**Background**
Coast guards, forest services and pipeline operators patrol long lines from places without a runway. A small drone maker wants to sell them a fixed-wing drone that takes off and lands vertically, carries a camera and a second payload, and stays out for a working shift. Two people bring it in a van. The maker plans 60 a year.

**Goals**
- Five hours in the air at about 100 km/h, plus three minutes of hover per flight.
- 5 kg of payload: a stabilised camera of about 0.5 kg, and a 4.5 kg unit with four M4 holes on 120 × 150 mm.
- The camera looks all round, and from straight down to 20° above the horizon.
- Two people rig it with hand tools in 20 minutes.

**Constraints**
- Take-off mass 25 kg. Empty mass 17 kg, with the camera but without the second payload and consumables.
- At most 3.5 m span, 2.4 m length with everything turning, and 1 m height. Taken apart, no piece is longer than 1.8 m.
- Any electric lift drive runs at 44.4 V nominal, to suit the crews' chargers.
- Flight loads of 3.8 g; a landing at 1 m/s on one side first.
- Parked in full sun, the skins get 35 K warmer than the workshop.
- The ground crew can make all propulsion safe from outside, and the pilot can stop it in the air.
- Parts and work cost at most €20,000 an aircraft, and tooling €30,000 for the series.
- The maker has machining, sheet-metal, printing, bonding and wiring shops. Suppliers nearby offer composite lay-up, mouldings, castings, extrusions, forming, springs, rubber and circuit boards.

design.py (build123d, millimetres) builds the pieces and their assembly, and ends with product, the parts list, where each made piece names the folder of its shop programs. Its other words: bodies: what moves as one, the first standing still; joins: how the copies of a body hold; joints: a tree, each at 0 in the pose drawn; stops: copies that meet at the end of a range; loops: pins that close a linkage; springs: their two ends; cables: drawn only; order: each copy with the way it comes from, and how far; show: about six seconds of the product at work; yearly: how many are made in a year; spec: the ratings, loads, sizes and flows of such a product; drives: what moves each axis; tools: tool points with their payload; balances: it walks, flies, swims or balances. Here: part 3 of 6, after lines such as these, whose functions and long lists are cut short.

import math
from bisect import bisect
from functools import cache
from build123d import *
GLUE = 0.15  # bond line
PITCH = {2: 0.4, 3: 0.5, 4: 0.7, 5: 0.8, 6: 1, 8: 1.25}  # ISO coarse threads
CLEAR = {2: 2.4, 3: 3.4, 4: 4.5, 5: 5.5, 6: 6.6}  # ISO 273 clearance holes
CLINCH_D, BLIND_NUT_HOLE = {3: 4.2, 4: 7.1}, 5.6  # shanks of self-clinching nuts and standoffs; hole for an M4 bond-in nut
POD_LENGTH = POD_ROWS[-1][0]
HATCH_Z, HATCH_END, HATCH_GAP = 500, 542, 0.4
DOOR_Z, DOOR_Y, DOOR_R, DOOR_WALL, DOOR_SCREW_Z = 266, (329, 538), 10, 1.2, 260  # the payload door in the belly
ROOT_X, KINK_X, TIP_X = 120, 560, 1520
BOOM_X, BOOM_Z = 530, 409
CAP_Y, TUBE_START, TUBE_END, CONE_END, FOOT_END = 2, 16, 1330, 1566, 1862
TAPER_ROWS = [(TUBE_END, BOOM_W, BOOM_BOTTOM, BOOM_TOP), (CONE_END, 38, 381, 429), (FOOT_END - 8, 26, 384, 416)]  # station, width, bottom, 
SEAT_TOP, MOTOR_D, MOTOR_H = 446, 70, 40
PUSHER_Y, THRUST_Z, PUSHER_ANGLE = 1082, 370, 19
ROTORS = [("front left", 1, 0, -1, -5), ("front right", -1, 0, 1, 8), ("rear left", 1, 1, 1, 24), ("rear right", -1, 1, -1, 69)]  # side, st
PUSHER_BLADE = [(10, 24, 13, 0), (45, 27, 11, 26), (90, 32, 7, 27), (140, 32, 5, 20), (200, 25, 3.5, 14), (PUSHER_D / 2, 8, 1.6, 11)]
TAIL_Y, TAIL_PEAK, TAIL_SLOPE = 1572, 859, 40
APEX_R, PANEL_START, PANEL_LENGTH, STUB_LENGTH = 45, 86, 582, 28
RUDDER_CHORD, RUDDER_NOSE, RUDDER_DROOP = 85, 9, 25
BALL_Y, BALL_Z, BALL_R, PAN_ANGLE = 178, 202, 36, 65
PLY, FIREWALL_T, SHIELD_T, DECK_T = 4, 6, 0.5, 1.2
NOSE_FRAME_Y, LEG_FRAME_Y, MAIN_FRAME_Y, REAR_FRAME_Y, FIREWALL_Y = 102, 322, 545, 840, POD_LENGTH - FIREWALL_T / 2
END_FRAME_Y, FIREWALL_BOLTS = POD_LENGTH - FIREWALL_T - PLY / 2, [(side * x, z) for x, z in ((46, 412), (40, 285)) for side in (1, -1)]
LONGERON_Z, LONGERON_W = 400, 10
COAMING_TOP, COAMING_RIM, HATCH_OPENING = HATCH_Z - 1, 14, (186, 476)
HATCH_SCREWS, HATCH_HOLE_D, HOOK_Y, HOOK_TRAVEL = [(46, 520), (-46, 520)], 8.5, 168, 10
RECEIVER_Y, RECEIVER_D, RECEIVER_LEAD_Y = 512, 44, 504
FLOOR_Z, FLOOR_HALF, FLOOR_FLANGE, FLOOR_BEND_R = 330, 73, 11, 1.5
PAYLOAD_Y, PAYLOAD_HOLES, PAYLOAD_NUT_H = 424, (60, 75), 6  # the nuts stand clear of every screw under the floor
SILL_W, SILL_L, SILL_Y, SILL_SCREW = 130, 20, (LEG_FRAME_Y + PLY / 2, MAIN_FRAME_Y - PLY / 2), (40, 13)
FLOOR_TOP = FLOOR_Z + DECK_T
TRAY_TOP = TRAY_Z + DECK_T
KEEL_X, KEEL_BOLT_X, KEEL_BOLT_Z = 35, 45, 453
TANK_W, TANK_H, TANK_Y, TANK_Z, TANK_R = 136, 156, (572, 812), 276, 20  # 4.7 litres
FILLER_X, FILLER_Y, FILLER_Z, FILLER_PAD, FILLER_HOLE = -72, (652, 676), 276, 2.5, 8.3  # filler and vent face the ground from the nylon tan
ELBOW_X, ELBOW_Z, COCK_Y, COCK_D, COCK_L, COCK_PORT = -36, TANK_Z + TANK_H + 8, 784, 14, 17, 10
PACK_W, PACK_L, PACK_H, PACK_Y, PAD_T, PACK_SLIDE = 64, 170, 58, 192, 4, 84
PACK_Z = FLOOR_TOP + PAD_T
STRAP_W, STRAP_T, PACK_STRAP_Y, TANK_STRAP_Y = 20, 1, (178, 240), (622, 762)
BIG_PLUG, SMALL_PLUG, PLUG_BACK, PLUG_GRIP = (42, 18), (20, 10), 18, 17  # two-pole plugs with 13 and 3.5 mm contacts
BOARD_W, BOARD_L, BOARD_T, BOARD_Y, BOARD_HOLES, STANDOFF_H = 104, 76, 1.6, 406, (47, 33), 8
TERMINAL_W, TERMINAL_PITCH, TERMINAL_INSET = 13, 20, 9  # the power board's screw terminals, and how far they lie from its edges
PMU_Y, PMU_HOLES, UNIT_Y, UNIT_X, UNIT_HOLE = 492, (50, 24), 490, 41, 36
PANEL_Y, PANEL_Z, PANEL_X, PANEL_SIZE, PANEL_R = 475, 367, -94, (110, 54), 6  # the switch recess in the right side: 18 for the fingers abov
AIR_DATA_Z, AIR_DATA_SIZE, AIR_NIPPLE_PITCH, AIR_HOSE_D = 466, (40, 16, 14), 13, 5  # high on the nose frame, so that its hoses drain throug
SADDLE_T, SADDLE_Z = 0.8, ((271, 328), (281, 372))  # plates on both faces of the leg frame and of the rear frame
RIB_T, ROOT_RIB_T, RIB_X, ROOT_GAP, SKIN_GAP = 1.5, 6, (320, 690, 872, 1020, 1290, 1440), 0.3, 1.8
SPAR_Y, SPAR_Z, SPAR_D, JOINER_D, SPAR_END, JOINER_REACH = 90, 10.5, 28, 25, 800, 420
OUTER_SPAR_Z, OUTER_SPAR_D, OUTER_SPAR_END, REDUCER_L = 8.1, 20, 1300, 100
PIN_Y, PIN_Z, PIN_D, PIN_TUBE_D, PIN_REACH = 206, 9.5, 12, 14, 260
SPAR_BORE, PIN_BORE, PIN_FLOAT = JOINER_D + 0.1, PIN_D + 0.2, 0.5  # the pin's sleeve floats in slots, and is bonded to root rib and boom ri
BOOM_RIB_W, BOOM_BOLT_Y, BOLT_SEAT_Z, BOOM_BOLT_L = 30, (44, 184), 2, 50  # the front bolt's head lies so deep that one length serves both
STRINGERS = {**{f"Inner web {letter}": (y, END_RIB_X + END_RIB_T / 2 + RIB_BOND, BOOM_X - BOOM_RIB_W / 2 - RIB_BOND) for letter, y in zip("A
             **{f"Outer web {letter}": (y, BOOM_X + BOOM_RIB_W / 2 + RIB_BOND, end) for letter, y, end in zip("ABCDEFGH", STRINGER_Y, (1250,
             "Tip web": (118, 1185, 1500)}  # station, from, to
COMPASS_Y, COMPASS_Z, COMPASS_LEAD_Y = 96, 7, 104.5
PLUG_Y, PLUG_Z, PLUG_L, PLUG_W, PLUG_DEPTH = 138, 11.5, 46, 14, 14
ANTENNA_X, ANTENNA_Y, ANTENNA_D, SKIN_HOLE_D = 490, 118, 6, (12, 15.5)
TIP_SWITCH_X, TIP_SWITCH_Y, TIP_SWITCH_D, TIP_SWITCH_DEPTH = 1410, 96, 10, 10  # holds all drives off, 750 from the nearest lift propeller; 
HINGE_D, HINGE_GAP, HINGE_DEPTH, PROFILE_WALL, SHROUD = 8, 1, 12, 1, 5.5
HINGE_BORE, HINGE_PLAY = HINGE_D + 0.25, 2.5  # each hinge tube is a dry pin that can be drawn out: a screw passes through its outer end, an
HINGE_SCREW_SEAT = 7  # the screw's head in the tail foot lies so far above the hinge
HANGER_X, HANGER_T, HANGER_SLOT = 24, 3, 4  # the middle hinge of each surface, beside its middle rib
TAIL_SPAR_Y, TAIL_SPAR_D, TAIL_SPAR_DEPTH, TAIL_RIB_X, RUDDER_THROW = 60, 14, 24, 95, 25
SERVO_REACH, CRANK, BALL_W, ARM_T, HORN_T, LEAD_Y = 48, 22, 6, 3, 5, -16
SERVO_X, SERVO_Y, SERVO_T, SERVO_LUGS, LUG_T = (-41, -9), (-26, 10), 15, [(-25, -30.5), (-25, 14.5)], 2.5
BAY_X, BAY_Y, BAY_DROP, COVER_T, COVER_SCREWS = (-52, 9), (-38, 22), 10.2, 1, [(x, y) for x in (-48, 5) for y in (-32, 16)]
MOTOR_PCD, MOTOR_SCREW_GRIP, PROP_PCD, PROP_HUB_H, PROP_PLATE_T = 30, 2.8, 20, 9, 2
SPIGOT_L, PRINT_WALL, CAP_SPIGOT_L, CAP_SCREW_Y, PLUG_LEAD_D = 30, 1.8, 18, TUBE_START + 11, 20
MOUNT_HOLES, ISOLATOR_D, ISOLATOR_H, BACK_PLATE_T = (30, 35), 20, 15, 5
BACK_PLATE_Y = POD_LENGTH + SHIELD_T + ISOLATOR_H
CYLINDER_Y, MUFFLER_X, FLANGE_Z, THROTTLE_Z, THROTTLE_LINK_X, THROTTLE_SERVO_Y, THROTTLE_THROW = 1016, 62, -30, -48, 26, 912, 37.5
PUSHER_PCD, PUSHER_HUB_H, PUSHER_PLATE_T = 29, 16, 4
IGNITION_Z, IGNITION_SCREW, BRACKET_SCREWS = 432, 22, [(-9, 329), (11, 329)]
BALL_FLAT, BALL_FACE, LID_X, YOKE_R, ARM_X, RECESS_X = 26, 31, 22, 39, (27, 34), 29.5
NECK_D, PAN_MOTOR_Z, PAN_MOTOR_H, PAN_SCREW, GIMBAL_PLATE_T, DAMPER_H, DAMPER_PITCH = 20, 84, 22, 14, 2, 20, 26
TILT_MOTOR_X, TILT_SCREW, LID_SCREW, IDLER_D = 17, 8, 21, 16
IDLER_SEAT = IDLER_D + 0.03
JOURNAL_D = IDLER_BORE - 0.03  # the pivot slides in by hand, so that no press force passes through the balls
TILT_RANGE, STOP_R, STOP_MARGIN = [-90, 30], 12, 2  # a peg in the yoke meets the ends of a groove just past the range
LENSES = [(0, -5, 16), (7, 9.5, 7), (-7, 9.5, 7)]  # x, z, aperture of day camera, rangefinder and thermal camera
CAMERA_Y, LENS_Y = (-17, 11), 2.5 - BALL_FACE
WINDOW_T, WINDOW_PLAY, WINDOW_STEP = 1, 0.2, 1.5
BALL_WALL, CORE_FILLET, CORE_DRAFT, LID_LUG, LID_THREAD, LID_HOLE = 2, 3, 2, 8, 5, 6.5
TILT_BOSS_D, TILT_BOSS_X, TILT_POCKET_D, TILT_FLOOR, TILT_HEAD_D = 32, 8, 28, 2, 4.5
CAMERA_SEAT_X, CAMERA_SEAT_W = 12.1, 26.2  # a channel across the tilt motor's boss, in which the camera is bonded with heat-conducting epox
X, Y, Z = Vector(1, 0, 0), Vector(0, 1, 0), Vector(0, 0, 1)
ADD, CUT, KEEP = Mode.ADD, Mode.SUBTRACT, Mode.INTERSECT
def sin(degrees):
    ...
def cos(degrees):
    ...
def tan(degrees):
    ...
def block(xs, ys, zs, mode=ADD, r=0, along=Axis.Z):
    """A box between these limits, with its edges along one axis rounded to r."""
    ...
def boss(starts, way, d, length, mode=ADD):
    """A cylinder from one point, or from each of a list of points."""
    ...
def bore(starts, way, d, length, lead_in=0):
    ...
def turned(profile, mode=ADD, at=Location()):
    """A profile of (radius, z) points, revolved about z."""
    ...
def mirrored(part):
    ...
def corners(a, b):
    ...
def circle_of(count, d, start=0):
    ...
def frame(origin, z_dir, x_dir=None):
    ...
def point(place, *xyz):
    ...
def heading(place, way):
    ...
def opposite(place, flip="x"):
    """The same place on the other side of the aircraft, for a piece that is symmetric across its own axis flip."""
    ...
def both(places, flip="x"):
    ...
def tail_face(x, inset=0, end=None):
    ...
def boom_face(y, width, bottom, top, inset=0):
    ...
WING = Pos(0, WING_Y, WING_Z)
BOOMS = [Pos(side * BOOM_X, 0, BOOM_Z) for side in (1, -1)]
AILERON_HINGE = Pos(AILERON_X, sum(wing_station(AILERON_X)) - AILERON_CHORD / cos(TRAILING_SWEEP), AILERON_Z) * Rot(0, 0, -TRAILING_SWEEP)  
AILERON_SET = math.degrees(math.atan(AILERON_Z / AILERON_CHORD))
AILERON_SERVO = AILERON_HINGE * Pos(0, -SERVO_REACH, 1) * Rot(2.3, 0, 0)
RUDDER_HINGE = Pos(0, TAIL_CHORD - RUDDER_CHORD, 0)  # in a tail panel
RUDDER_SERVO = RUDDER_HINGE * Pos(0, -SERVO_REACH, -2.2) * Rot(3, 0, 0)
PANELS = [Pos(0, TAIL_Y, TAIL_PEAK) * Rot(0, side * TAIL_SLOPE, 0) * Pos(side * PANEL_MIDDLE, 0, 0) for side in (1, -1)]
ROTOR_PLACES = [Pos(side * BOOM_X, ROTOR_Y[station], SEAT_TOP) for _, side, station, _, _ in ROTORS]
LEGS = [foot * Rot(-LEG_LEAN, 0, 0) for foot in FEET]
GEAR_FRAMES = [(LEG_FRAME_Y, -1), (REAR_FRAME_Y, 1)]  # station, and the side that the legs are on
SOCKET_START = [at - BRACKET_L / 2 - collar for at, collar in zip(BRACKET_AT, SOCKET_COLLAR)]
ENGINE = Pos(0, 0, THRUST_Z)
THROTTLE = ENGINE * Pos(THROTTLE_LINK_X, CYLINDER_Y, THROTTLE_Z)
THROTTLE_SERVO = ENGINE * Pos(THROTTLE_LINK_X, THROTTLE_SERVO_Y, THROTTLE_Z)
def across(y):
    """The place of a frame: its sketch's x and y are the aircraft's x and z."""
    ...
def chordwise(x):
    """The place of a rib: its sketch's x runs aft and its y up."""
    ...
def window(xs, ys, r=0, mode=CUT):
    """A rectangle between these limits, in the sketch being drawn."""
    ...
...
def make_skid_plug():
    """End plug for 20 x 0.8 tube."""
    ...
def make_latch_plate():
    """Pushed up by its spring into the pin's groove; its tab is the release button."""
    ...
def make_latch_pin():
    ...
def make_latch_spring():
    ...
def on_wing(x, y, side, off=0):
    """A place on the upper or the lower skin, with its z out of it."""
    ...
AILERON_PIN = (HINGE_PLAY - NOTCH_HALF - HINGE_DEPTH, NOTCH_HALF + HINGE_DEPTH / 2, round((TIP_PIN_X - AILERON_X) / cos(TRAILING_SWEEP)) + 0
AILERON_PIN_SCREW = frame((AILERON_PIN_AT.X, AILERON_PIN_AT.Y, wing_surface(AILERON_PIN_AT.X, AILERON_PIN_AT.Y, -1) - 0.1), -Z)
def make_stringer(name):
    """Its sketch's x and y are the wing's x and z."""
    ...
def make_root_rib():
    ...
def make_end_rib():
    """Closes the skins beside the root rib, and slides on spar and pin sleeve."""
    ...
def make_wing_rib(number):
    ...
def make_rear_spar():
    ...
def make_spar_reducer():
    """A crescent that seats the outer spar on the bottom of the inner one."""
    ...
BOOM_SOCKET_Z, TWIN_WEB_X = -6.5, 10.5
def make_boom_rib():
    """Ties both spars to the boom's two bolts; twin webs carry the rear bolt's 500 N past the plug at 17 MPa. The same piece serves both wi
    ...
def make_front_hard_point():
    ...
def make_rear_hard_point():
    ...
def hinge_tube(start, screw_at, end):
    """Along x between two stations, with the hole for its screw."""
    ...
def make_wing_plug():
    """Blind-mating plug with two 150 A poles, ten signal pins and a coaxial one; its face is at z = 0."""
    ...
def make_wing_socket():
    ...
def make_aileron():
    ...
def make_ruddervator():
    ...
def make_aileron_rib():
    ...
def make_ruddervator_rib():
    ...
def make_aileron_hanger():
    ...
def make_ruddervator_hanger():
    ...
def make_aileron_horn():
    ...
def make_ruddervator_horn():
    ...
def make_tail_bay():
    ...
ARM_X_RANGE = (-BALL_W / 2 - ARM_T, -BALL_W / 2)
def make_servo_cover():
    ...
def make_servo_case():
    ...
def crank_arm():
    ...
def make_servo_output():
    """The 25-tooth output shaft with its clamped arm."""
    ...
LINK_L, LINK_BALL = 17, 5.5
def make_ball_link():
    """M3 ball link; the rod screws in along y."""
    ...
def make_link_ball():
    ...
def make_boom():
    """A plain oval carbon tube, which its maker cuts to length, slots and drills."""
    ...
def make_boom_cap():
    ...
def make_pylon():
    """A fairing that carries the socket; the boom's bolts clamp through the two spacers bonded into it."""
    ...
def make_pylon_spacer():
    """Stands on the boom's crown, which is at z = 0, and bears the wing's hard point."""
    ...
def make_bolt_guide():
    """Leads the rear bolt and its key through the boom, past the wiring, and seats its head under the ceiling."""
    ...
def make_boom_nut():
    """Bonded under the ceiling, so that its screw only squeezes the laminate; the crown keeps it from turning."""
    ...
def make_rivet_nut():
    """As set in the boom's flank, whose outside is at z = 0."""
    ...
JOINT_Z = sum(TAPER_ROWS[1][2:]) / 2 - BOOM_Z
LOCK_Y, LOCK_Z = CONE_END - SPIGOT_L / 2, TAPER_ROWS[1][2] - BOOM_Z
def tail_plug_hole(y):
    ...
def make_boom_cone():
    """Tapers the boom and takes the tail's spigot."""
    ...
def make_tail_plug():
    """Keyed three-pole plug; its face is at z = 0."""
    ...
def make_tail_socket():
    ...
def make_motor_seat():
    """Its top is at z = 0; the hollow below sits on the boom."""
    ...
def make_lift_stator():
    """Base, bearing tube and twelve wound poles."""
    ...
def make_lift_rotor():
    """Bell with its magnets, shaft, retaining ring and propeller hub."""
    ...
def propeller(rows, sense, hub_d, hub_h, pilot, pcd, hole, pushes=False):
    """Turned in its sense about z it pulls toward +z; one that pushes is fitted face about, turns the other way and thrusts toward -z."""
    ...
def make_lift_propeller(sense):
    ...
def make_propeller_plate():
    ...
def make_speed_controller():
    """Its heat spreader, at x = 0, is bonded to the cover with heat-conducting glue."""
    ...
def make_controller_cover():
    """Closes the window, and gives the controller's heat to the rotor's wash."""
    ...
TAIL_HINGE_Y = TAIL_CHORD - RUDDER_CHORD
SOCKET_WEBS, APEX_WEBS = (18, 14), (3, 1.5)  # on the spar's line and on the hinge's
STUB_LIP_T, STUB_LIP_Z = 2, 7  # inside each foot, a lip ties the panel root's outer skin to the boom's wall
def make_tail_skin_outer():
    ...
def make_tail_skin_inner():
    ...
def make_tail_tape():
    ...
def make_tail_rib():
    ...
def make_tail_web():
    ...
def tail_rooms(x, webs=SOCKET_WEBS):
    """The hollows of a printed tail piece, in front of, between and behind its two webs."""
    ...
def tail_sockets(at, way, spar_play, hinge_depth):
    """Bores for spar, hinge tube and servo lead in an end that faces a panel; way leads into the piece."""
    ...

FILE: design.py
def make_tail_apex():
    """The tail's section, bent over the top from one panel to the other."""
    bend = APEX_R * tan(TAIL_SLOPE)
    axis = Axis((0, 0, -APEX_R / cos(TAIL_SLOPE)), Y)
    left, right = (Rot(0, side * TAIL_SLOPE, 0) for side in (1, -1))
    with BuildPart() as apex:
        for faces, short, mode in ((lambda x: [tail_face(x)], 0, ADD), (lambda x: tail_rooms(x, APEX_WEBS), TAIL_SPAR_DEPTH + 4, CUT)):
            for face in faces(-bend):
                add([Solid.revolve(right * face, 2 * TAIL_SLOPE, axis), Solid.extrude(right * face, heading(right, -X) * (PANEL_START - bend - short))], mode=mode)
            for face in faces(bend):
                add(Solid.extrude(left * face, heading(left, X) * (PANEL_START - bend - short)), mode=mode)
        for side, at in ((1, left), (-1, right)):
            for face in tail_rooms(side * (PANEL_START - 2)):
                extrude(at * face, TAIL_SPAR_DEPTH + 2, dir=heading(at, -side * X), mode=CUT)
            tail_sockets(at * Pos(side * PANEL_START, 0, 0), heading(at, -side * X), 0.5, HINGE_DEPTH + HINGE_PLAY)
    return apex.part


@cache
def make_tail_foot_left():
    """The boom's tail end, with the panel's root and the spigot that plugs into the boom. The hinge tube goes in through its outer flank."""
    (start, *wide), (end, *narrow) = TAPER_ROWS[1:]
    root = BOOMS[0].inverse() * PANELS[0] * Pos(PANEL_LENGTH / 2, 0, 0)
    seat = root * Pos(HINGE_DEPTH / 2, TAIL_HINGE_Y, HINGE_SCREW_SEAT)
    with BuildPart() as room:
        loft([boom_face(start - SPIGOT_L + 2.5, *wide, 3.8), boom_face(start + 3, *wide, 3.8), boom_face(start + 12, *wide, PRINT_WALL), boom_face(end, *narrow, 1.4)], ruled=True)
        bore(point(root, 0, TAIL_HINGE_Y, 0), heading(root, X), HINGE_BORE + 3, 2 * STUB_LENGTH)
    with BuildPart() as hollows:
        for face in tail_rooms(2):
            extrude(face, STUB_LENGTH - 1.5, dir=X)
        block((STUB_LENGTH - STUB_LIP_T, STUB_LENGTH + 1), (TAIL_SPAR_Y, TAIL_HINGE_Y), (STUB_LIP_Z, 20), CUT)
    with BuildPart() as foot:
        loft([boom_face(start, *wide), boom_face(FOOT_END, *narrow)])
        fillet(foot.edges().group_by(Axis.Y)[-1], FOOT_END - end)
        extrude(boom_face(start, *wide, PRINT_WALL + 0.15), SPIGOT_L, dir=-Y)
        chamfer(foot.edges().group_by(Axis.Y)[0], 0.8)
        add(room.part, mode=CUT)
        boss((0, LOCK_Y, LOCK_Z + 3.2), Z, 10, 7)
        extrude(root * tail_face(0), STUB_LENGTH, dir=heading(root, X))
        add(root * hollows.part, mode=CUT)
        tail_sockets(root, heading(root, X), HINGE_PLAY, 2 * STUB_LENGTH)
        bore(seat.position, heading(seat, Z), 4.8, 5)
        bore(seat.position, heading(seat, -Z), 1.7, 2 * HINGE_SCREW_SEAT)
        tail_plug_hole(start - SPIGOT_L)
        bore((0, LOCK_Y, LOCK_Z), Z, 5, 12)
    return foot.part


def make_tail_foot_right():
    return mirrored(make_tail_foot_left())


# ======================================================================== Engine and pusher, about the thrust line
HUB_Y = PUSHER_Y - 12
MUFFLER_SCREW, CARB_SCREW, UNDER_H, NIPPLE = 13, 11, 33, (-9, -26)
BARB_L, BARB_BORE, HOSE_D = 8, 2.4, 6


def nipple(start, way):
    """Every nipple is 4 across, barbed for hose of 3 bore."""
    turned([(BARB_BORE / 2, 0), (2, 0), (2, BARB_L - 3.5), (2.35, BARB_L - 3.5), (1.7, BARB_L), (BARB_BORE / 2, BARB_L)], at=frame(start, way))


def make_engine():
    """Back plate, generator, crankcase and two finned cylinders with their plug caps."""
    with BuildPart() as engine:
        block((-38, 38), (BACK_PLATE_Y, BACK_PLATE_Y + BACK_PLATE_T), (-43, 43), r=8, along=Axis.Y)
        turned([(0, BACK_PLATE_Y + 1), (33, BACK_PLATE_Y + 1), (33, 982), (27, 986), (27, 1044), (17, 1052), (17, HUB_Y - 0.5), (0, HUB_Y - 0.5)], at=Rot(-90, 0, 0))
        block((-16, 16), (CYLINDER_Y - 16, CYLINDER_Y + 16), (FLANGE_Z, 0))
        for side in (1, -1):
            boss((0, CYLINDER_Y, 0), side * X, 40, 90)
            for x in range(40, 90, 7):
                block((side * x, side * (x + 2)), (CYLINDER_Y - 27, CYLINDER_Y + 27), (-26, 26), r=9, along=Axis.X)
            block((side * MUFFLER_X - 9, side * MUFFLER_X + 9), (CYLINDER_Y - 18, CYLINDER_Y + 18), (FLANGE_Z, 0))
            boss((side * 90, CYLINDER_Y, 0), side * X, 15, 22)
            boss((side * 104, CYLINDER_Y, 0), -Y, 10, 20)
            bore([(side * MUFFLER_X, CYLINDER_Y + s * MUFFLER_SCREW, FLANGE_Z) for s in (1, -1)] + [(0, CYLINDER_Y + side * CARB_SCREW, FLANGE_Z)], Z, 4, 10)
        bore([(x, BACK_PLATE_Y, z) for x, z in corners(*MOUNT_HOLES)], Y, CLEAR[5], BACK_PLATE_T)
        bore((0, HUB_Y, 0), -Y, 15.06, 40)
        bore((0, HUB_Y - 35.9, 0), -Y, 24, 4.2)
    return engine.part


def make_crankshaft():
    """With the propeller hub, whose face is at z = 0."""
    with BuildPart() as crank:
        turned([(0, -52), (11, -52), (11, -48), (7.5, -48), (7.5, -12), (21, -12), (21, 0), (5, 0), (5, 22), (4, 23), (0, 23)])
        bore([(x, y, 0) for x, y in circle_of(4, PUSHER_PCD, 45)], -Z, 5, 12)
    return crank.part


def make_muffler():
    with BuildPart() as muffler:
        block((-18, 18), (-18, 46), (-3, -UNDER_H), r=10, along=Axis.Y)
        block((-9, 9), (-18, 18), (0, -5))
        boss((0, 34, -UNDER_H), -Z, 13, 14)
        bore((0, 34, -UNDER_H - 14), Z, 11, 18)
        bore([(0, side * MUFFLER_SCREW, 0) for side in (1, -1)], -Z, CLEAR[4], UNDER_H)
    return muffler.part


def make_carburettor():
    with BuildPart() as carb:
        block((-16, 16), (-16, 16), (0, -UNDER_H), r=3)
        bore((NIPPLE[0], -16, NIPPLE[1]), Y, 6, FILTER_NECK + 2)
        bore((0, 0, 0), -Z, 13, UNDER_H)
        bore((-17, 0, THROTTLE_Z - FLANGE_Z), X, 4.06, 34)
        bore([(0, side * CARB_SCREW, 0) for side in (1, -1)], -Z, CLEAR[4], UNDER_H)
    return carb.part


def make_throttle():
    """Shaft, butterfly and lever, half open; a negative turn opens it."""
    with BuildPart() as throttle:
        extrude(crank_arm(), ARM_T)
        boss((ARM_X_RANGE[0], 0, 0), -X, 4, THROTTLE_LINK_X + 12)
        boss([(16.1 - THROTTLE_LINK_X, 0, 0), (-20.1 - THROTTLE_LINK_X, 0, 0)], X, 7, 4)
        boss(Vector(-THROTTLE_LINK_X, 0, 0) - Vector(0, 1, 1).normalized() * 0.4, (0, 1, 1), 12.7, 0.8)
    return throttle.part


def make_throttle_bracket():
    """In the servo's own frame; its end is screwed to the firewall."""
    wall = FIREWALL_Y - FIREWALL_T / 2 - THROTTLE_SERVO_Y
    with BuildPart() as bracket:
        block((SERVO_X[0], SERVO_X[1]), (BAY_Y[0] + 2, wall), (LUG_T / 2, 12))
        block((SERVO_X[0] - 1, SERVO_X[1] + 1), (SERVO_Y[0] - 0.4, SERVO_Y[1] + 0.4), (0, SERVO_T / 2 + 0.4), CUT)
        bore([(x, y, 0) for x, y in SERVO_LUGS], Z, 1.7, 7.5)
        bore([(x - THROTTLE_LINK_X, wall, z - THRUST_Z - THROTTLE_Z) for x, z in BRACKET_SCREWS], -Y, 2.3, 10.5)
    return bracket.part


def make_pusher_propeller():
    return propeller(PUSHER_BLADE, -1, 44, PUSHER_HUB_H, 10, PUSHER_PCD, 5.2, pushes=True)


PUSHER_PLATE_D = 42


def make_pusher_plate():
    with BuildSketch() as outline:
        Circle(PUSHER_PLATE_D / 2)
        holes([(0, 0)], 10.3)
        holes(circle_of(4, PUSHER_PCD, 45), CLEAR[5])
    return plate(outline, PUSHER_PLATE_T)


def make_bobbin(d, height, thread, depth):
    """A rubber isolator, tapped at both ends."""
    with BuildPart() as bobbin:
        turned([(0, depth), (thread / 2, depth), (thread / 2, 0), (d / 2, 0), (d / 2, 2), (0.42 * d, height / 2), (d / 2, height - 2), (d / 2, height), (thread / 2, height), (thread / 2, height - depth), (0, height - depth)])
    return bobbin.part


def make_grommet(hole, inside, length=FIREWALL_T, lip=(2, 2)):
    """Pushed in from +z, up to its lip."""
    with BuildPart() as grommet:
        turned([(inside / 2, lip[1]), (hole / 2 + lip[0], lip[1]), (hole / 2 + lip[0], 0), (hole / 2 + 0.15, 0), (hole / 2 + 0.15, -length), (inside / 2, -length)])
    return grommet.part


FILTER_L, FILTER_NECK = 16, 6


def make_fuel_filter():
    """Its threaded neck, at +z, is screwed into the carburettor, out in the open air."""
    with BuildPart() as bowl:
        turned([(BARB_BORE / 2, -FILTER_L), (7, -FILTER_L), (7, 0), (3, 0), (3, FILTER_NECK), (BARB_BORE / 2, FILTER_NECK)])
        nipple((0, 0, -FILTER_L), -Z)
    return bowl.part


COCK_NECK, COCK_PLUG, COCK_GRIP = (10, 7), (8, 5), (12, 3, 13)  # thread and its length; plug and the depth of its top; the thumb grip under the belly


def make_cock_body():
    """Screwed into the tank's bottom, which is at z = 0. The grip meets its lug at both ends of a quarter turn."""
    (neck, long), (plug, top) = COCK_NECK, COCK_PLUG
    with BuildPart() as body:
        turned([(BARB_BORE / 2, long), (neck / 2, long), (neck / 2, 0), (COCK_D / 2, 0), (COCK_D / 2, -COCK_L), (plug / 2 + 0.02, -COCK_L), (plug / 2 + 0.02, 1.4 - COCK_L), (5.1, 1.4 - COCK_L),
                (5.1, 3.1 - COCK_L), (plug / 2 + 0.02, 3.1 - COCK_L), (plug / 2 + 0.02, 0.02 - top), (BARB_BORE / 2, 0.02 - top)])
        nipple((0, COCK_D / 2 - 0.5, -COCK_PORT), Y)
        bore((0, 0, -COCK_PORT), Y, BARB_BORE, COCK_D)
        block((COCK_GRIP[1] / 2, 4.9), (COCK_GRIP[1] / 2, 4.9), (-COCK_L, -COCK_L - 3))
        bore((0, 0, 0.1 - COCK_L), -Z, plug + 0.04, 0.3)
    return body.part


def make_cock_plug():
    """Open, with its grip along the pod."""
    (plug, top), (wide, thick, long) = COCK_PLUG, COCK_GRIP
    with BuildPart() as key:
        turned([(0, -top), (plug / 2, -top), (plug / 2, 3 - COCK_L), (5, 3 - COCK_L), (5, 1.5 - COCK_L), (plug / 2, 1.5 - COCK_L), (plug / 2, -COCK_L - 0.1), (0, -COCK_L - 0.1)])
        block((-thick / 2, thick / 2), (-wide / 2, wide / 2), (-COCK_L - 0.1, -COCK_L - long), r=1, along=Axis.X)
        bore((0, 0, -top), -Z, BARB_BORE, COCK_PORT - top + BARB_BORE / 2 + 0.2)
        bore((0, 0, -COCK_PORT), Y, BARB_BORE, plug)
    return key.part


def make_ignition_unit():
    with BuildPart() as case:
        block((-28, 28), (-12, 12), (0, 24), r=4)
        bore([(side * IGNITION_SCREW, 0, 0) for side in (1, -1)], Z, 3, 8)
    return case.part


ELBOW_D = 8


def make_fuel_tank():
    """It is filled and breathes through two elbows on its top, and feeds through the cock in its bottom."""
    top = ELBOW_Z - TANK_Z
    with BuildPart() as tank:
        block((-TANK_W / 2, TANK_W / 2), TANK_Y, (0, TANK_H))
        fillet(tank.edges(), TANK_R)
        for y in FILLER_Y:
            block((ELBOW_X - ELBOW_D / 2, ELBOW_X + ELBOW_D / 2), (y - ELBOW_D / 2, y + ELBOW_D / 2), (TANK_H - 1, top + 4), r=1)
            nipple((ELBOW_X - ELBOW_D / 2, y, top), -X)
            bore((ELBOW_X, y, top + 2), -Z, 4, 14)
            bore((ELBOW_X, y, top), -X, BARB_BORE, ELBOW_D)
        add(tank_room(), mode=CUT)
        boss((0, COCK_Y, 1), Z, COCK_D + 1, COCK_NECK[1])
        bore((0, COCK_Y, 0), Z, COCK_NECK[0], COCK_NECK[1] + 1)
    return tank.part


def tank_room():
    with BuildPart() as room:
        block((1.5 - TANK_W / 2, TANK_W / 2 - 1.5), (TANK_Y[0] + 1.5, TANK_Y[1] - 1.5), (1.5, TANK_H - 1.5))
        fillet(room.edges(), TANK_R - 1.5)
    return room.part


def strap(shapes):
    """Hook-and-loop webbing, drawn tight round these rectangles (x limits, z limits, corner radius)."""
    points = sorted((sum(xs) / 2 + u + r * cos(a), sum(zs) / 2 + v + r * sin(a)) for xs, zs, r in shapes
                    for u, v in corners((xs[1] - xs[0]) / 2 - r, (zs[1] - zs[0]) / 2 - r) for a in (range(0, 360, 10) if r else [0]))
    hull = []
    for run in (points, points[::-1]):
        side = []
        for p in run:
            while len(side) > 1 and (side[-1][0] - side[-2][0]) * (p[1] - side[-2][1]) - (side[-1][1] - side[-2][1]) * (p[0] - side[-2][0]) < 1e-6:
                side.pop()
            side.append(p)
        hull += side[:-1]
    with BuildSketch() as loop:
        Polygon(*hull, align=None)
        offset(amount=STRAP_T, kind=Kind.INTERSECTION)
        Polygon(*hull, align=None, mode=CUT)
    return plate(loop, STRAP_W)


def make_tank_strap():
    return strap([((-TANK_W / 2 - 0.05, TANK_W / 2 + 0.05), (TANK_Z, TANK_Z + TANK_H + 0.05), TANK_R), ((-50, 50), (TANK_Z - PLY, TANK_Z), 0)])


# ======================================================================== Camera gimbal, about the ball's centre; it looks along -y
PLATE_Z = PAN_MOTOR_Z + PAN_MOTOR_H
CHANNEL_X, CHANNEL_Z, CHANNEL_R, CHANNEL = 30.6, 41.5, 7, (8, 4)  # for 22 wires of 32 AWG, 3.1 across in all; their crimped contacts go into the plugs after threading


def make_gimbal_plate():
    with BuildSketch() as outline:
        RectangleRounded(2 * DAMPER_PITCH + 12, 2 * DAMPER_PITCH + 12, 6)
        holes(corners(DAMPER_PITCH, DAMPER_PITCH) + [(0, PAN_SCREW), (0, -PAN_SCREW)], CLEAR[3])
        holes([(0, 0)], 20.6)
        window((0, 28), (-4, 4), 2)  # the pan motor's leads
    return plate(outline, GIMBAL_PLATE_T)


def make_yoke():
    with BuildPart() as yoke:
        Sphere(YOKE_R, rotation=(0, 90, 0))
        with BuildSketch(Plane.XZ):
            window((-ARM_X[1], ARM_X[1]), (0, 45), 0, ADD)
        extrude(amount=14, both=True)
        fillet(yoke.edges().filter_by(Axis.Y).group_by(Axis.Z)[-1], 10)
        block((-ARM_X[1], ARM_X[1]), (-50, 50), (-50, 50), KEEP)
        block((-ARM_X[0], ARM_X[0]), (-50, 50), (-50, BALL_R + 1.5), CUT, 3, Axis.Y)
        turned([(0, 38), (20, 38), (22, 40), (22, 48), (20, 50), (NECK_D / 2, 50), (NECK_D / 2, PAN_MOTOR_Z - 3), (18, PAN_MOTOR_Z - 3), (18, PAN_MOTOR_Z), (0, PAN_MOTOR_Z)])
        turned([(0, CHANNEL_Z - 2.2), (7, CHANNEL_Z - 2.2), (7, PAN_MOTOR_Z - 10), (4.1, PAN_MOTOR_Z - 7), (4.1, PAN_MOTOR_Z), (0, PAN_MOTOR_Z)], CUT)
        bore([(0, side * PAN_SCREW, PAN_MOTOR_Z - 3) for side in (1, -1)], Z, CLEAR[3], 3)
        bore([(0, side * PAN_SCREW, BALL_R) for side in (1, -1)], Z, 5, 15)  # for the driver
        for side in (1, -1):
            bore((side * RECESS_X, 0, 0), side * X, 30, 10)
            with BuildLine(Plane.XZ) as way:
                FilletPolyline((0, CHANNEL_Z), (side * CHANNEL_X, CHANNEL_Z), (side * CHANNEL_X, 12), radius=CHANNEL_R)
            with BuildSketch(Plane.YZ):
                with Locations((0, CHANNEL_Z)):
                    SlotOverall(*CHANNEL)
            sweep(path=way.wire(), mode=CUT)
        bore((-ARM_X[0], 0, 0), -X, 10.1, 5, 0.3)
        bore((-ARM_X[0], 0, -STOP_R), -X, 2.1, 5)
        bore((ARM_X[0], 0, 0), X, 7, 5)
        bore([(ARM_X[0], side * TILT_SCREW, 0) for side in (1, -1)], X, CLEAR[2], 5)
    return yoke.part


def make_yoke_cap():
    with BuildPart() as cap:
        Sphere(YOKE_R)
        block((-30, 30), (-30, 30), (ARM_X[1], 50), KEEP)
        boss((0, 0, ARM_X[1]), -Z, 29.7, 1.2)
        bore((0, 0, ARM_X[1] + 1.2), -Z, 27, 5)
        bore((0, 0, ARM_X[1] + 2.6), -Z, 18, 5)
    return cap.part


LID_HOLES = [(-LID_X, 0, side * LID_SCREW) for side in (1, -1)]


def ball_room():
    """The ball's hollow as it is cored, round the tilt motor's boss and two lugs for the lid."""
    with BuildPart() as lug:
        with BuildSketch(Plane.XY.offset(LID_SCREW - LID_LUG / 2)):
            window((-BALL_R, LID_LUG - LID_X), (-LID_LUG / 2, LID_LUG / 2), CORE_FILLET, ADD)
        extrude(amount=BALL_R / 2, taper=-CORE_DRAFT)
        fillet(lug.edges().group_by(Axis.Z)[0], 2)
    with BuildPart() as room:
        Sphere(BALL_R - BALL_WALL, rotation=(0, 90, 0))
        block((-50, BALL_FLAT - BALL_WALL), (BALL_WALL - BALL_FACE, 50), (-50, 50), KEEP)
        turned([(0, TILT_BOSS_X), (TILT_BOSS_D / 2, TILT_BOSS_X), (TILT_BOSS_D / 2 + (BALL_FLAT - TILT_BOSS_X) * tan(CORE_DRAFT), BALL_FLAT), (0, BALL_FLAT)], CUT, Rot(0, 90, 0))
        fillet(room.faces().filter_by(Axis.X).sort_by(Axis.X)[-1].edges() + room.faces().filter_by(Axis.Y)[0].edges(), CORE_FILLET)
        add([lug.part, lug.part.mirror(Plane.XY)], mode=CUT)
        wall = room.faces().sort_by(SortBy.AREA)[-1]
        fillet([edge for edge in wall.edges() if edge.bounding_box().max.X < -LID_X / 2], CORE_FILLET)
    return room.part


def make_camera_ball():
    """Cast in aluminium: it takes the heat of the camera and its controller out to the air."""
    with BuildPart() as ball:
        Sphere(BALL_R, rotation=(0, 90, 0))
        block((-LID_X, BALL_FLAT), (-BALL_FACE, 50), (-50, 50), KEEP)
        add(ball_room(), mode=CUT)
        block((0, CAMERA_SEAT_X), (-TILT_BOSS_D / 2 - 1, TILT_BOSS_D / 2 + 1), (-CAMERA_SEAT_W / 2, CAMERA_SEAT_W / 2), CUT)
        bore((TILT_MOTOR_X, 0, 0), X, TILT_POCKET_D, 15)
        bore([(TILT_MOTOR_X, side * TILT_SCREW, 0) for side in (1, -1)], -X, CLEAR[2], 3)
        bore([(TILT_MOTOR_X - TILT_FLOOR, side * TILT_SCREW, 0) for side in (1, -1)], -X, TILT_HEAD_D, 5)
        bore(LID_HOLES, X, 2, LID_THREAD)
        bore(LID_HOLES, X, 2 - PITCH[2], LID_HOLE)
        for x, z, d in LENSES:
            bore((x, -BALL_FACE, z), Y, d - WINDOW_STEP, 4)
            bore((x, -BALL_FACE, z), Y, d + WINDOW_PLAY, WINDOW_T)
    return ball.part


def make_ball_lid():
    """Closes the ball; the idler bearing's flange stops on its inner face."""
    with BuildPart() as lid:
        Sphere(BALL_R, rotation=(0, 90, 0))
        block((-BALL_FLAT, -LID_X), (-50, 50), (-50, 50), KEEP)
        bore((-LID_X, 0, 0), -X, IDLER_SEAT, 5, 0.3)  # reamed for the F688 bearing, which is bonded in
        bore([(-BALL_FLAT, 0, side * LID_SCREW) for side in (1, -1)], X, CLEAR[2], 5)
        bore([(-BALL_FLAT, 0, side * LID_SCREW) for side in (1, -1)], X, 4.8, 2)
        with BuildSketch(Plane.YZ.offset(-BALL_FLAT)):
            with BuildLine():
                groove = CenterArc((0, 0), STOP_R, TILT_RANGE[0] - 90 - STOP_MARGIN, TILT_RANGE[1] - TILT_RANGE[0] + 2 * STOP_MARGIN)
            SlotArc(groove, 2.6)
        extrude(amount=2.8, mode=CUT)
    return lid.part


PIVOT_SHOULDER = RECESS_X - BALL_FLAT
PIVOT_PROFILE = [(2.5, -1), (7, -1), (7, 0), (5, 0), (5, PIVOT_SHOULDER), (JOURNAL_D / 2, PIVOT_SHOULDER), (JOURNAL_D / 2, PIVOT_SHOULDER + 4.6), (JOURNAL_D / 2 - 0.4, PIVOT_SHOULDER + 5),
                 (2.5, PIVOT_SHOULDER + 5)]


def make_tilt_pivot():
    """Hollow for the camera's lead."""
    with BuildPart() as pivot:
        turned(PIVOT_PROFILE)
    return pivot.part


def gimbal_stator(d, height, through, screw, pitch):
    """Its base is at z = 0, the rotor toward +z."""
    with BuildPart() as stator:
        turned([(through / 2, 0), (d / 2, 0), (d / 2, 0.4 * height), (through / 2 + 1.5, 0.4 * height), (through / 2 + 1.5, 0.7 * height), (through / 2 + 2.5, 0.7 * height), (through / 2 + 2.5, 0.85 * height), (through / 2, 0.85 * height)])
        bore([(side * pitch, 0, 0) for side in (1, -1)], Z, screw, 0.4 * height)
    return stator.part


def gimbal_rotor(d, height, through, screw, pitch):
    r = through / 2
    with BuildPart() as rotor:
        turned([(r + 1.53, 0.4 * height + 0.2), (d / 2, 0.4 * height + 0.2), (d / 2, height), (r, height), (r, 0.85 * height + 0.1), (r + 2.7, 0.85 * height + 0.1), (r + 2.7, 0.7 * height - 0.1), (r + 1.53, 0.7 * height - 0.1)])
        bore([(side * pitch, 0, height) for side in (1, -1)], -Z, screw, 0.5 * height)
    return rotor.part


PAN_MOTOR, TILT_MOTOR = (36, PAN_MOTOR_H, 13, 3, PAN_SCREW), (26, ARM_X[0] - TILT_MOTOR_X, 4, 2, TILT_SCREW)


def make_slip_ring_body():
    with BuildPart() as body:
        turned([(0, 2), (10, 2), (10, -GIMBAL_PLATE_T), (6.2, -GIMBAL_PLATE_T), (6.2, -22), (4.03, -22), (4.03, -16), (5.2, -16), (5.2, -13), (0, -13)])
    return body.part


def make_slip_ring_rotor():
    with BuildPart() as rotor:
        turned([(0, -13.1), (5, -13.1), (5, -15.9), (4, -15.9), (4, -30), (0, -30)])
    return rotor.part


def make_camera_module():
    with BuildPart() as camera:
        block((-12, 12), CAMERA_Y, (-13, 13), r=2, along=Axis.Y)
        for x, z, d in LENSES:
            boss((x, LENS_Y, z), Y, d - 1.5, CAMERA_Y[0] - LENS_Y)
    return camera.part


# ======================================================================== Electrics
def case(size, r=3, lugs=()):
    """A boxed unit standing on z = 0, on a 2 mm flange with these screw holes."""
    wide, long, high = size
    with BuildPart() as unit:
        block((-wide / 2, wide / 2), (-long / 2, long / 2), (0, high), r=r)
        if lugs:
            x, y = max(wide / 2, lugs[0][0] + 4), max(long / 2, lugs[0][1] + 4)
            block((-x, x), (-y, y), (0, 2), r=r)
            bore([(u, v, 0) for u, v in lugs], Z, CLEAR[3], 2)
    return unit.part


BACKUP_SIZE, PMU_SIZE, UNIT_SIZE, AUTOPILOT_SIZE = (45, 136, 26), (88, 64, 30), (34, 62, 18), (44, 78, 18)
REGULATOR_SIZE, COMPASS_SIZE, CHARGE_FUSE_SIZE, CHARGE_FUSE_AT = (40, 56, 14), (20, 14, 6), (30, 12, 10), (KEY_Y + 11, PANEL_Z + 19)


def make_autopilot():
    with BuildPart() as autopilot:
        add(case(AUTOPILOT_SIZE))
        block((-19, 19), (-19, 19), (AUTOPILOT_SIZE[2], AUTOPILOT_SIZE[2] + 10), r=3)  # the damped sensor cube
    return autopilot.part


def make_autopilot_pad():
    with BuildSketch() as outline:
        RectangleRounded(*AUTOPILOT_SIZE[:2], 3)
    return plate(outline, PAD_T)


def make_pack_strap():
    return strap([((-PACK_W - 0.5, PACK_W + 0.5), (PACK_Z, PACK_Z + PACK_H), 0), ((-FLOOR_HALF, FLOOR_HALF), (FLOOR_Z, FLOOR_Z + FLOOR_FLANGE), DECK_T + FLOOR_BEND_R - 0.1),
                  ((-BACKUP_SIZE[0] / 2, BACKUP_SIZE[0] / 2), (PACK_Z + PACK_H, PACK_Z + PACK_H + BACKUP_SIZE[2]), 0)])


TERMINALS = [*((side * TERMINAL_PITCH / 2, TERMINAL_INSET - BOARD_L / 2) for side in (-1, 1)), *corners(BOARD_W / 2 - TERMINAL_INSET, TERMINAL_PITCH / 2)]  # plus and minus of the battery and of each wing
TERMINAL_PINS, TERMINAL_HOLE = [(2.54 * u, 2.54 * v) for u in range(-2, 3) for v in range(-2, 3)], 1.5


def bare_board(terminals=()):
    with BuildPart() as board:
        with BuildSketch():
            Rectangle(BOARD_W, BOARD_L)
            holes(corners(*BOARD_HOLES), 3.2)
            for x, y in terminals:
                holes([(x + u, y + v) for u, v in TERMINAL_PINS], TERMINAL_HOLE)
        extrude(amount=BOARD_T)
    return board.part


def make_power_board():
    return bare_board(TERMINALS)


def make_avionics_board():
    return bare_board()


def make_receiver():
    with BuildPart() as puck:
        boss((0, 0, 0), Z, RECEIVER_D, 14)
        fillet(puck.edges().sort_by(Axis.Z)[-1], 5)
    return puck.part


def make_panel_socket(size):
    """The panel's face is at z = 0."""
    long, high = (each / 2 for each in size)
    with BuildPart() as socket:
        block((-long, long), (-high, high), (0, -PLUG_BACK))
        block((-long - 2.5, long + 2.5), (-high - 2.5, high + 2.5), (0, 2), r=3)
        block((1.5 - long, long - 1.5), (1.5 - high, high - 1.5), (2, -10), CUT)
    return socket.part


def make_panel_plug(size, eye=0):
    """A key joins the socket's two poles, and has an eye for its streamer."""
    long, high = (each / 2 for each in size)
    with BuildPart() as key:
        block((1.48 - long, long - 1.48), (1.48 - high, high - 1.48), (2, -9.5))
        block((-long, long), (-high, high), (2, PLUG_GRIP), r=2)
        if eye:
            bore((0, -high, 11), Y, eye, 2 * high)
    return key.part


def make_fuse_holder(size, bolt):
    """With its cover on; it stands on z = 0."""
    wide, long, high = size
    with BuildPart() as holder:
        block((-wide / 2, wide / 2), (-long / 2, long / 2), (0, high), r=3)
        block((-6, 6), (-bolt - 6, bolt + 6), (0, 4), r=4)
        bore([(0, side * bolt, 0) for side in (1, -1)], Z, CLEAR[4], 4)
    return holder.part


FILLER_NECK = 8


def make_filler():
    """Its valve stays shut until the filling hose's probe is pushed in; a nut holds its threaded neck."""
    with BuildPart() as filler:
        turned([(BARB_BORE / 2, -FILLER_NECK), (4, -FILLER_NECK), (4, 0), (7, 0), (7, 5), (6, 6), (0, 6), (0, 2), (BARB_BORE / 2, 2)])
        nipple((0, 0, -FILLER_NECK), -Z)
    return filler.part


def make_tank_vent():
    """Open to the air through a side hole; its valve shuts against fuel."""
    with BuildPart() as vent:
        add(make_filler())
        bore((0, 0, 0), Z, 2.4, 4)
        bore((0, -7, 2.8), Y, 2, 14)
    return vent.part


AIR_NIPPLES = [(k * AIR_NIPPLE_PITCH, AIR_DATA_SIZE[1] / 2, AIR_DATA_SIZE[2] / 2) for k in (0, 1, -1)]  # total pressure; static pressure from the left and from the right


def make_air_data_sensor():
    with BuildPart() as sensor:
        add(case(AIR_DATA_SIZE))
        for start in AIR_NIPPLES:
            nipple(start, Y)
    return sensor.part


def make_switch():
    with BuildPart() as switch:
        block((-6.5, 6.5), (-4, 4), (-RECESS_T, -13))
        block((-5, 5), (-0.4, 0.4), (-13, -18))
        boss((0, 0, -RECESS_T), Z, 6, 7)
        boss((0, 0, 5), Z, 3, 9.7)
    return switch.part


# ======================================================================== Standard parts
CAP_HEADS = {2: (3.8, 2, 1.5), 3: (5.5, 3, 2.5), 4: (7, 4, 3), 5: (8.5, 5, 4), 6: (10, 6, 5)}  # ISO 4762: across, high, key
BUTTON_HEADS = {3: (5.7, 1.65, 2), 4: (7.6, 2.2, 2.5), 5: (9.5, 2.75, 3), 6: (10.5, 3.3, 4)}  # ISO 7380
PAN_HEADS = {2.2: (4.2, 1.8, 1.4), 2.9: (5.5, 2.4, 1.8)}
NUTS = {2: (4, 1.6), 3: (5.5, 2.4), 4: (7, 5), 5: (8, 6.2), 8: (13, 4)}  # ISO 4032; M4 is ISO 10511, M5 is ISO 7040, M8 is ISO 4035
WASHERS = {3: (3.2, 7, 0.5), 4: (4.3, 9, 0.8), 5: (5.3, 10, 1), "heavy 5": (5.3, 15, 2)}  # ISO 7089; DIN 7349

def hexagon(flats, height, z=0):
    return Solid.extrude(Face(Wire.make_polygon([(x, y, z) for x, y in circle_of(6, flats / cos(30))])), (0, 0, height))


@cache
def screw(heads, d, length):
    across_head, high, key = {"cap": CAP_HEADS, "button": BUTTON_HEADS, "pan": PAN_HEADS}[heads][d]
    r = across_head / 2
    crown = [(r, 0.9 * high), (0.9 * r, high)] if heads == "cap" else [(r, 0.2 * high), (0.85 * r, 0.6 * high), (0.5 * r, high)]
    tip = (0.2, 0.8 * d) if heads == "pan" else (0.38 * d, 0.12 * d)
    with BuildPart() as part:
        turned([(0, -length), (tip[0], -length), (d / 2, tip[1] - length), (d / 2, 0), (r, 0), *crown, (0, high)])
        add(hexagon(key, high, 0.45 * high), mode=CUT)
    return part.part


@cache
def nut(d, flats=None, height=None):
    with BuildPart() as part:
        add(hexagon(*((flats, height) if flats else NUTS[d])))
        bore((0, 0, 0), Z, d, height or NUTS[d][1])
    return part.part


@cache
def ring(*profile):
    with BuildPart() as part:
        turned(profile)
    return part.part


def washer(d):
    inner, outer, thick = WASHERS[d]
    return ring((inner / 2, 0), (outer / 2, 0), (outer / 2, thick), (inner / 2, thick))


def pin(d, z0, z1):
    return ring((0, z0), (d / 2, z0), (d / 2, z1), (0, z1))


# ======================================================================== Places
def upright(places, z, way=Z):
    return [frame((x, y, z), way) for x, y in places]


def on(place, local):
    return [place * each for each in local]


def linkage(surface, servo):
    """Servo arm and horn are equal and parallel, so the surface turns as the servo does."""
    arm = Location(servo.position, surface.orientation)
    ends = [point(crank, 0, 0, -CRANK) for crank in (arm, surface)]
    axis, along = heading(surface, X), (ends[1] - ends[0]).normalized()
    return {"surface": [surface], "servo": [servo], "arm": [arm], "horn": [surface * Pos(-(BALL_W + HORN_T) / 2, 0, 0)],
            "link": [frame(end, axis.cross(way), axis) for end, way in zip(ends, (along, -along))], "rod": [frame(ends[0] + along * (LINK_L - 7), -along)],
            "rod nut": [frame(end + way * LINK_L, way) for end, way in zip(ends, (along, -along))],
            "arm screw": [frame(ends[0] + axis * BALL_W / 2, axis)], "horn screw": [frame(ends[1] + axis * BALL_W / 2, axis)], "nut": [frame(ends[1] - axis * (BALL_W / 2 + HORN_T), -axis)],
            "lug screw": on(servo, upright(SERVO_LUGS, -LUG_T / 2, -Z)), "cover": [servo * Pos(0, 0, -BAY_DROP - COVER_T / 2)], "cover screw": on(servo, upright(COVER_SCREWS, -BAY_DROP - COVER_T, -Z))}


LEFT_AILERON = linkage(WING * AILERON_HINGE * Rot(-AILERON_SET, 0, 0), WING * AILERON_SERVO)
LINKAGES = [LEFT_AILERON, {kind: [opposite(p, {"servo": "z", "cover": "z", "arm": "y"}.get(kind, "x")) for p in places] for kind, places in LEFT_AILERON.items()},
            *(linkage(panel * RUDDER_HINGE * Rot(-RUDDER_DROOP, 0, 0), panel * RUDDER_SERVO) for panel in PANELS), linkage(THROTTLE, THROTTLE_SERVO)]
SURFACES = ["left aileron", "right aileron", "left ruddervator", "right ruddervator", "throttle"]


def linked(kind, first=0, last=5):
    return [place for each in LINKAGES[first:last] for place in each[kind]]


def spanwise(x, y, z):
    """The places of a tube that runs outward from x in each wing."""
    return both(WING * frame((x, y, z), X, Y))


def ribs_at(x):
    return both(WING * chordwise(x), "z")


SPINNERS = [place * Rot(0, 0, angle) for place, (*_, angle) in zip(ROTOR_PLACES, ROTORS)]
PROP_TOP = MOTOR_H + PROP_HUB_H
SOCKETS = [leg * Pos(0, 0, SOCKET_START[k // 2]) for k, leg in enumerate(LEGS)]
KEEL_FACES = [(MAIN_FRAME_Y, Y), (REAR_FRAME_Y, -Y)]
# Each bolt through a frame: where it meets the frame's middle, the way to the piece that it holds, and that piece's thickness
FRAME_JOINTS = [(Vector(side * KEEL_BOLT_X, y, KEEL_BOLT_Z), way, 5) for y, way in KEEL_FACES for side in (1, -1)] + [(Vector(x, LEG_FRAME_Y, z), Y, 4) for x, z in FUSE_BOLTS]
SADDLES = [[across(y + side * way * (PLY + SADDLE_T) / 2) for side in (1, -1)] for y, way in GEAR_FRAMES]  # the first of each pair bears the brackets
FUEL_PORTS, COCK = upright([(FILLER_X, y) for y in FILLER_Y], FILLER_Z, -Z), Pos(0, COCK_Y, TANK_Z)
FILTER = ENGINE * frame((NIPPLE[0], CYLINDER_Y - 16, FLANGE_Z + NIPPLE[1]), Y)
STATIC_PORTS, AIR_DATA = both(STATIC_PORT), frame((0, NOSE_FRAME_Y + PLY / 2, AIR_DATA_Z), Y, X)
RUDDER_PIN = (-PANEL_LENGTH / 2 - HINGE_DEPTH, (PANEL_LENGTH + HINGE_DEPTH) / 2, PANEL_LENGTH / 2 + HINGE_DEPTH)
HINGE_SCREWS = both(WING * AILERON_PIN_SCREW) + both(PANELS[0] * RUDDER_HINGE * Pos(RUDDER_PIN[1], 0, HINGE_SCREW_SEAT))
FIREWALL_FRONT, SHIELD_BACK = POD_LENGTH - FIREWALL_T, POD_LENGTH + SHIELD_T
PAN_BASE = Pos(0, 0, PLATE_Z) * Rot(0, 0, 90) * Rot(180, 0, 0)
TILT_BASE = frame((ARM_X[0], 0, 0), -X, Y)
TAIL_JOINT = frame((0, CONE_END - SPIGOT_L - 0.25, JOINT_Z + 4), Y, X)
PANEL_FACE = lambda y: frame((PANEL_X, y, PANEL_Z), -X, Y)
UNIT_LUGS = upright(PMU_POINTS, FLOOR_TOP + 2) + upright(UNIT_POINTS, TRAY_TOP + 2)
PACK_FACES = [frame((x, LEG_FRAME_Y - PLY / 2, z), -Y, Z if high > wide else X) for x, z, (high, wide) in PACK_SOCKETS]
WING_SOCKETS = spanwise(ROOT_X, PLUG_Y, PLUG_Z) + both(WING * frame((BOOM_X, PLUG_Y, BOOM_SOCKET_Z), Z, Y))
HANGERS = [place * Pos(HANGER_X, 0, 0) for place in both(WING * AILERON_HINGE) + [panel * RUDDER_HINGE for panel in PANELS]]
WEBS = {name: both(WING * across(y), "z") for name, (y, _, _) in STRINGERS.items()}
COMPASS = WING * frame((RIB_T / 2 - RIB_X[5], COMPASS_Y, COMPASS_Z), X, Y)
ANTENNA = WING * on_wing(ANTENNA_X, ANTENNA_Y, 1, GLUE)
TIP_SWITCH = WING * on_wing(TIP_SWITCH_X, TIP_SWITCH_Y, 1, GLUE)
TAIL_RIBS = [side * x for side in (1, -1) for x in (TAIL_RIB_X, 2 * TAIL_RIB_X, PANEL_LENGTH / 2 - RIB_T / 2)]
ROD_L, THROTTLE_ROD_L = (reach - 2 * (LINK_L - 7) for reach in (SERVO_REACH, CYLINDER_Y - THROTTLE_SERVO_Y))
ENGINE_TAPS = [(x, CYLINDER_Y + side * pitch) for x, pitch in ((MUFFLER_X, MUFFLER_SCREW), (-MUFFLER_X, MUFFLER_SCREW), (0, CARB_SCREW)) for side in (1, -1)]

if __name__ == "__main__":
    longeron, front_leg, rear_leg, tee, tee_cap, skid, sleeve, skid_plug = (make_longeron(), make_front_leg(), make_rear_leg(), make_skid_tee(), make_tee_cap(), make_skid(),
                                                                            make_skid_sleeve(), make_skid_plug())
    front_saddle, rear_saddle, leg_bracket, socket, long_socket = make_front_saddle(), make_rear_saddle(), make_leg_bracket(), make_leg_socket(), make_long_leg_socket()
    port, end_rib, controller_cover = make_pitot_port(), make_end_rib(), make_controller_cover()
    root_rib, ribs, rear_spar, reducer, boom_rib = make_root_rib(), [make_wing_rib(k) for k in range(1, 7)], make_rear_spar(), make_spar_reducer(), make_boom_rib()
    front_point, rear_point, latch_plate, latch_pin, latch_spring = make_front_hard_point(), make_rear_hard_point(), make_latch_plate(), make_latch_pin(), make_latch_spring()
    spar, outer_spar = sliding_tube(SPAR_D, SPAR_BORE, SPAR_END - ROOT_X - ROOT_GAP, mouth=0.8), tube(OUTER_SPAR_D, OUTER_SPAR_D - 2, OUTER_SPAR_END - SPAR_END + REDUCER_L)
    pin_tube, tail_spar = sliding_tube(PIN_TUBE_D, PIN_BORE, BOOM_X + BOOM_RIB_W / 2 - ROOT_X - ROOT_GAP, mouth=0.5), tube(TAIL_SPAR_D, TAIL_SPAR_D - 2, PANEL_LENGTH + 2 * TAIL_SPAR_DEPTH)
    aileron_tube, rudder_tube = hinge_tube(*AILERON_PIN), hinge_tube(*RUDDER_PIN)
    wing_plug, wing_socket, tail_plug, tail_socket = make_wing_plug(), make_wing_socket(), make_tail_plug(), make_tail_socket()
    aileron, aileron_rib, aileron_horn, rudder, rudder_rib, rudder_horn = make_aileron(), make_aileron_rib(), make_aileron_horn(), make_ruddervator(), make_ruddervator_rib(), make_ruddervator_horn()
    servo_case, servo_output, cover, link, link_ball = make_servo_case(), make_servo_output(), make_servo_cover(), make_ball_link(), make_link_ball()
    boom, boom_cap, pylon, cone, pylon_spacer, guide, seat = make_boom(), make_boom_cap(), make_pylon(), make_boom_cone(), make_pylon_spacer(), make_bolt_guide(), make_motor_seat()
    boom_nut, rivet_nut, lug, tail_tape = make_boom_nut(), make_rivet_nut(), make_tank_lug(), make_tail_tape()
    webs, aileron_hanger, rudder_hanger = {name: make_stringer(name) for name in STRINGERS}, make_aileron_hanger(), make_ruddervator_hanger()
    big_socket, small_socket, pack_plug = make_panel_socket(BIG_PLUG), make_panel_socket(SMALL_PLUG), make_panel_plug(BIG_PLUG)
    stator, rotor, controller, prop_plate, props = make_lift_stator(), make_lift_rotor(), make_speed_controller(), make_propeller_plate(), {s: make_lift_propeller(s) for s in (1, -1)}
    outer_skin, inner_skin, tail_rib, tail_web, tail_bay = make_tail_skin_outer(), make_tail_skin_inner(), make_tail_rib(), make_tail_web(), make_tail_bay()
    muffler, isolator, damper, yoke_cap = make_muffler(), make_bobbin(ISOLATOR_D, ISOLATOR_H, 5, 6), make_bobbin(10, DAMPER_H, 3, 6), make_yoke_cap()
    tank_strap, pack_strap, pack, sill = make_tank_strap(), make_pack_strap(), case((PACK_W, PACK_L, PACK_H)), make_door_sill()
    payload_nut = ring((2, 0), (CLINCH_D[4] / 2, 0), (CLINCH_D[4] / 2, PAYLOAD_NUT_H), (2, PAYLOAD_NUT_H))
    unit = case(UNIT_SIZE, lugs=[(0, UNIT_HOLE), (0, -UNIT_HOLE)])
    standoff, clinch = ring((1.5, 0), (CLINCH_D[3] / 2, 0), (CLINCH_D[3] / 2, STANDOFF_H), (1.5, STANDOFF_H)), ring((1.5, -0.9), (CLINCH_D[3] / 2, -0.9), (CLINCH_D[3] / 2, 0), (3.15, 0), (3.15, 1.5), (1.5, 1.5))
    insert, blind_nut = ring((2, 0), (2.5, 0), (2.5, -6), (2, -6)), ring((2, -1), (7, -1), (7, 0), (2.7, 0), (2.7, PLY), (2, PLY))
    assembly = Compound(children=[
        Location() * make_pod_left(),  # Pod left-1
        Location() * make_pod_right(),  # Pod right-1
        Location() * make_pod_tape(*POD_TAPES["Chin tape"]),  # Chin tape-1
        Location() * make_pod_tape(*POD_TAPES["Brow tape"]),  # Brow tape-1
        Location() * make_pod_tape(*POD_TAPES["Belly tape"]),  # Belly tape-1
        Location() * make_pod_tape(*POD_TAPES["Rear tape"]),  # Rear tape-1
        Location() * make_pod_tape(*POD_TAPES["Spine tape"]),  # Spine tape-1
        Location() * make_hatch(),  # Hatch-1
        Pos(0, 0, HATCH_Z + HATCH_GAP + HATCH_FRAME_T / 2) * make_hatch_frame(),  # Hatch frame-1
        Pos(0, 0, HATCH_Z + HATCH_GAP - 1) * make_hatch_seal(),  # Hatch seal-1
        Pos(0, HOOK_Y, HATCH_Z + HATCH_GAP) * make_hatch_hook(),  # Hatch hook-1
        Location() * make_hatch_boss(),  # Hatch boss left-1
        Location() * make_hatch_boss_right(),  # Hatch boss right-1
        *[p * screw("cap", 4, 40) for p in upright(HATCH_SCREWS, HATCH_Z + HATCH_GAP + HATCH_FRAME_T + HATCH_BOSS_H)],  # Hatch screw
        *[p * blind_nut for p in upright(HATCH_SCREWS, COAMING_TOP - PLY) + upright(DOOR_SCREWS, DOOR_Z + PLY, -Z) + [frame((x, END_FRAME_Y - PLY / 2, z), Y) for x, z in FIREWALL_BOLTS] + upright(TANK_SCREWS, TANK_Z + PLY, -Z)],  # Blind nut
        Location() * make_payload_door(),  # Payload door-1
        *[Pos(0, y, DOOR_Z + PLY / 2) * Rot(0, 0, turn) * sill for y, turn in zip(SILL_Y, (0, 180))],  # Door sill
        *[p * screw("button", 4, 12) for p in upright(DOOR_SCREWS, DOOR_SCREW_Z, -Z)],  # Door screw
        *[p * payload_nut for p in upright(PAYLOAD_POINTS, FLOOR_TOP, -Z)],  # Payload nut
        Pos(0, 0, COAMING_TOP - PLY / 2) * make_coaming(),  # Coaming-1
        across(NOSE_FRAME_Y) * make_nose_frame(),  # Nose frame-1
        across(LEG_FRAME_Y) * make_leg_frame(),  # Leg frame-1
        across(MAIN_FRAME_Y) * make_main_frame(),  # Main frame-1
        across(REAR_FRAME_Y) * make_rear_frame(),  # Rear frame-1
        across(END_FRAME_Y) * make_end_frame(),  # End frame-1
        across(FIREWALL_Y) * make_firewall(),  # Firewall-1
        *[frame((x, SHIELD_BACK, z), Y) * screw("button", 4, 12) for x, z in FIREWALL_BOLTS],  # Firewall bolt
        across(POD_LENGTH + SHIELD_T / 2) * make_heat_shield(),  # Heat shield-1
        *[p * longeron for p in both(Pos(0, 0, LONGERON_Z), "z")],  # Longeron
        Pos(0, 0, FLOOR_Z + DECK_T / 2) * make_floor(),  # Floor-1
        Pos(0, 0, TANK_Z - PLY / 2) * make_tank_tray(),  # Tank tray-1
        Location() * make_tank_door(),  # Tank door-1
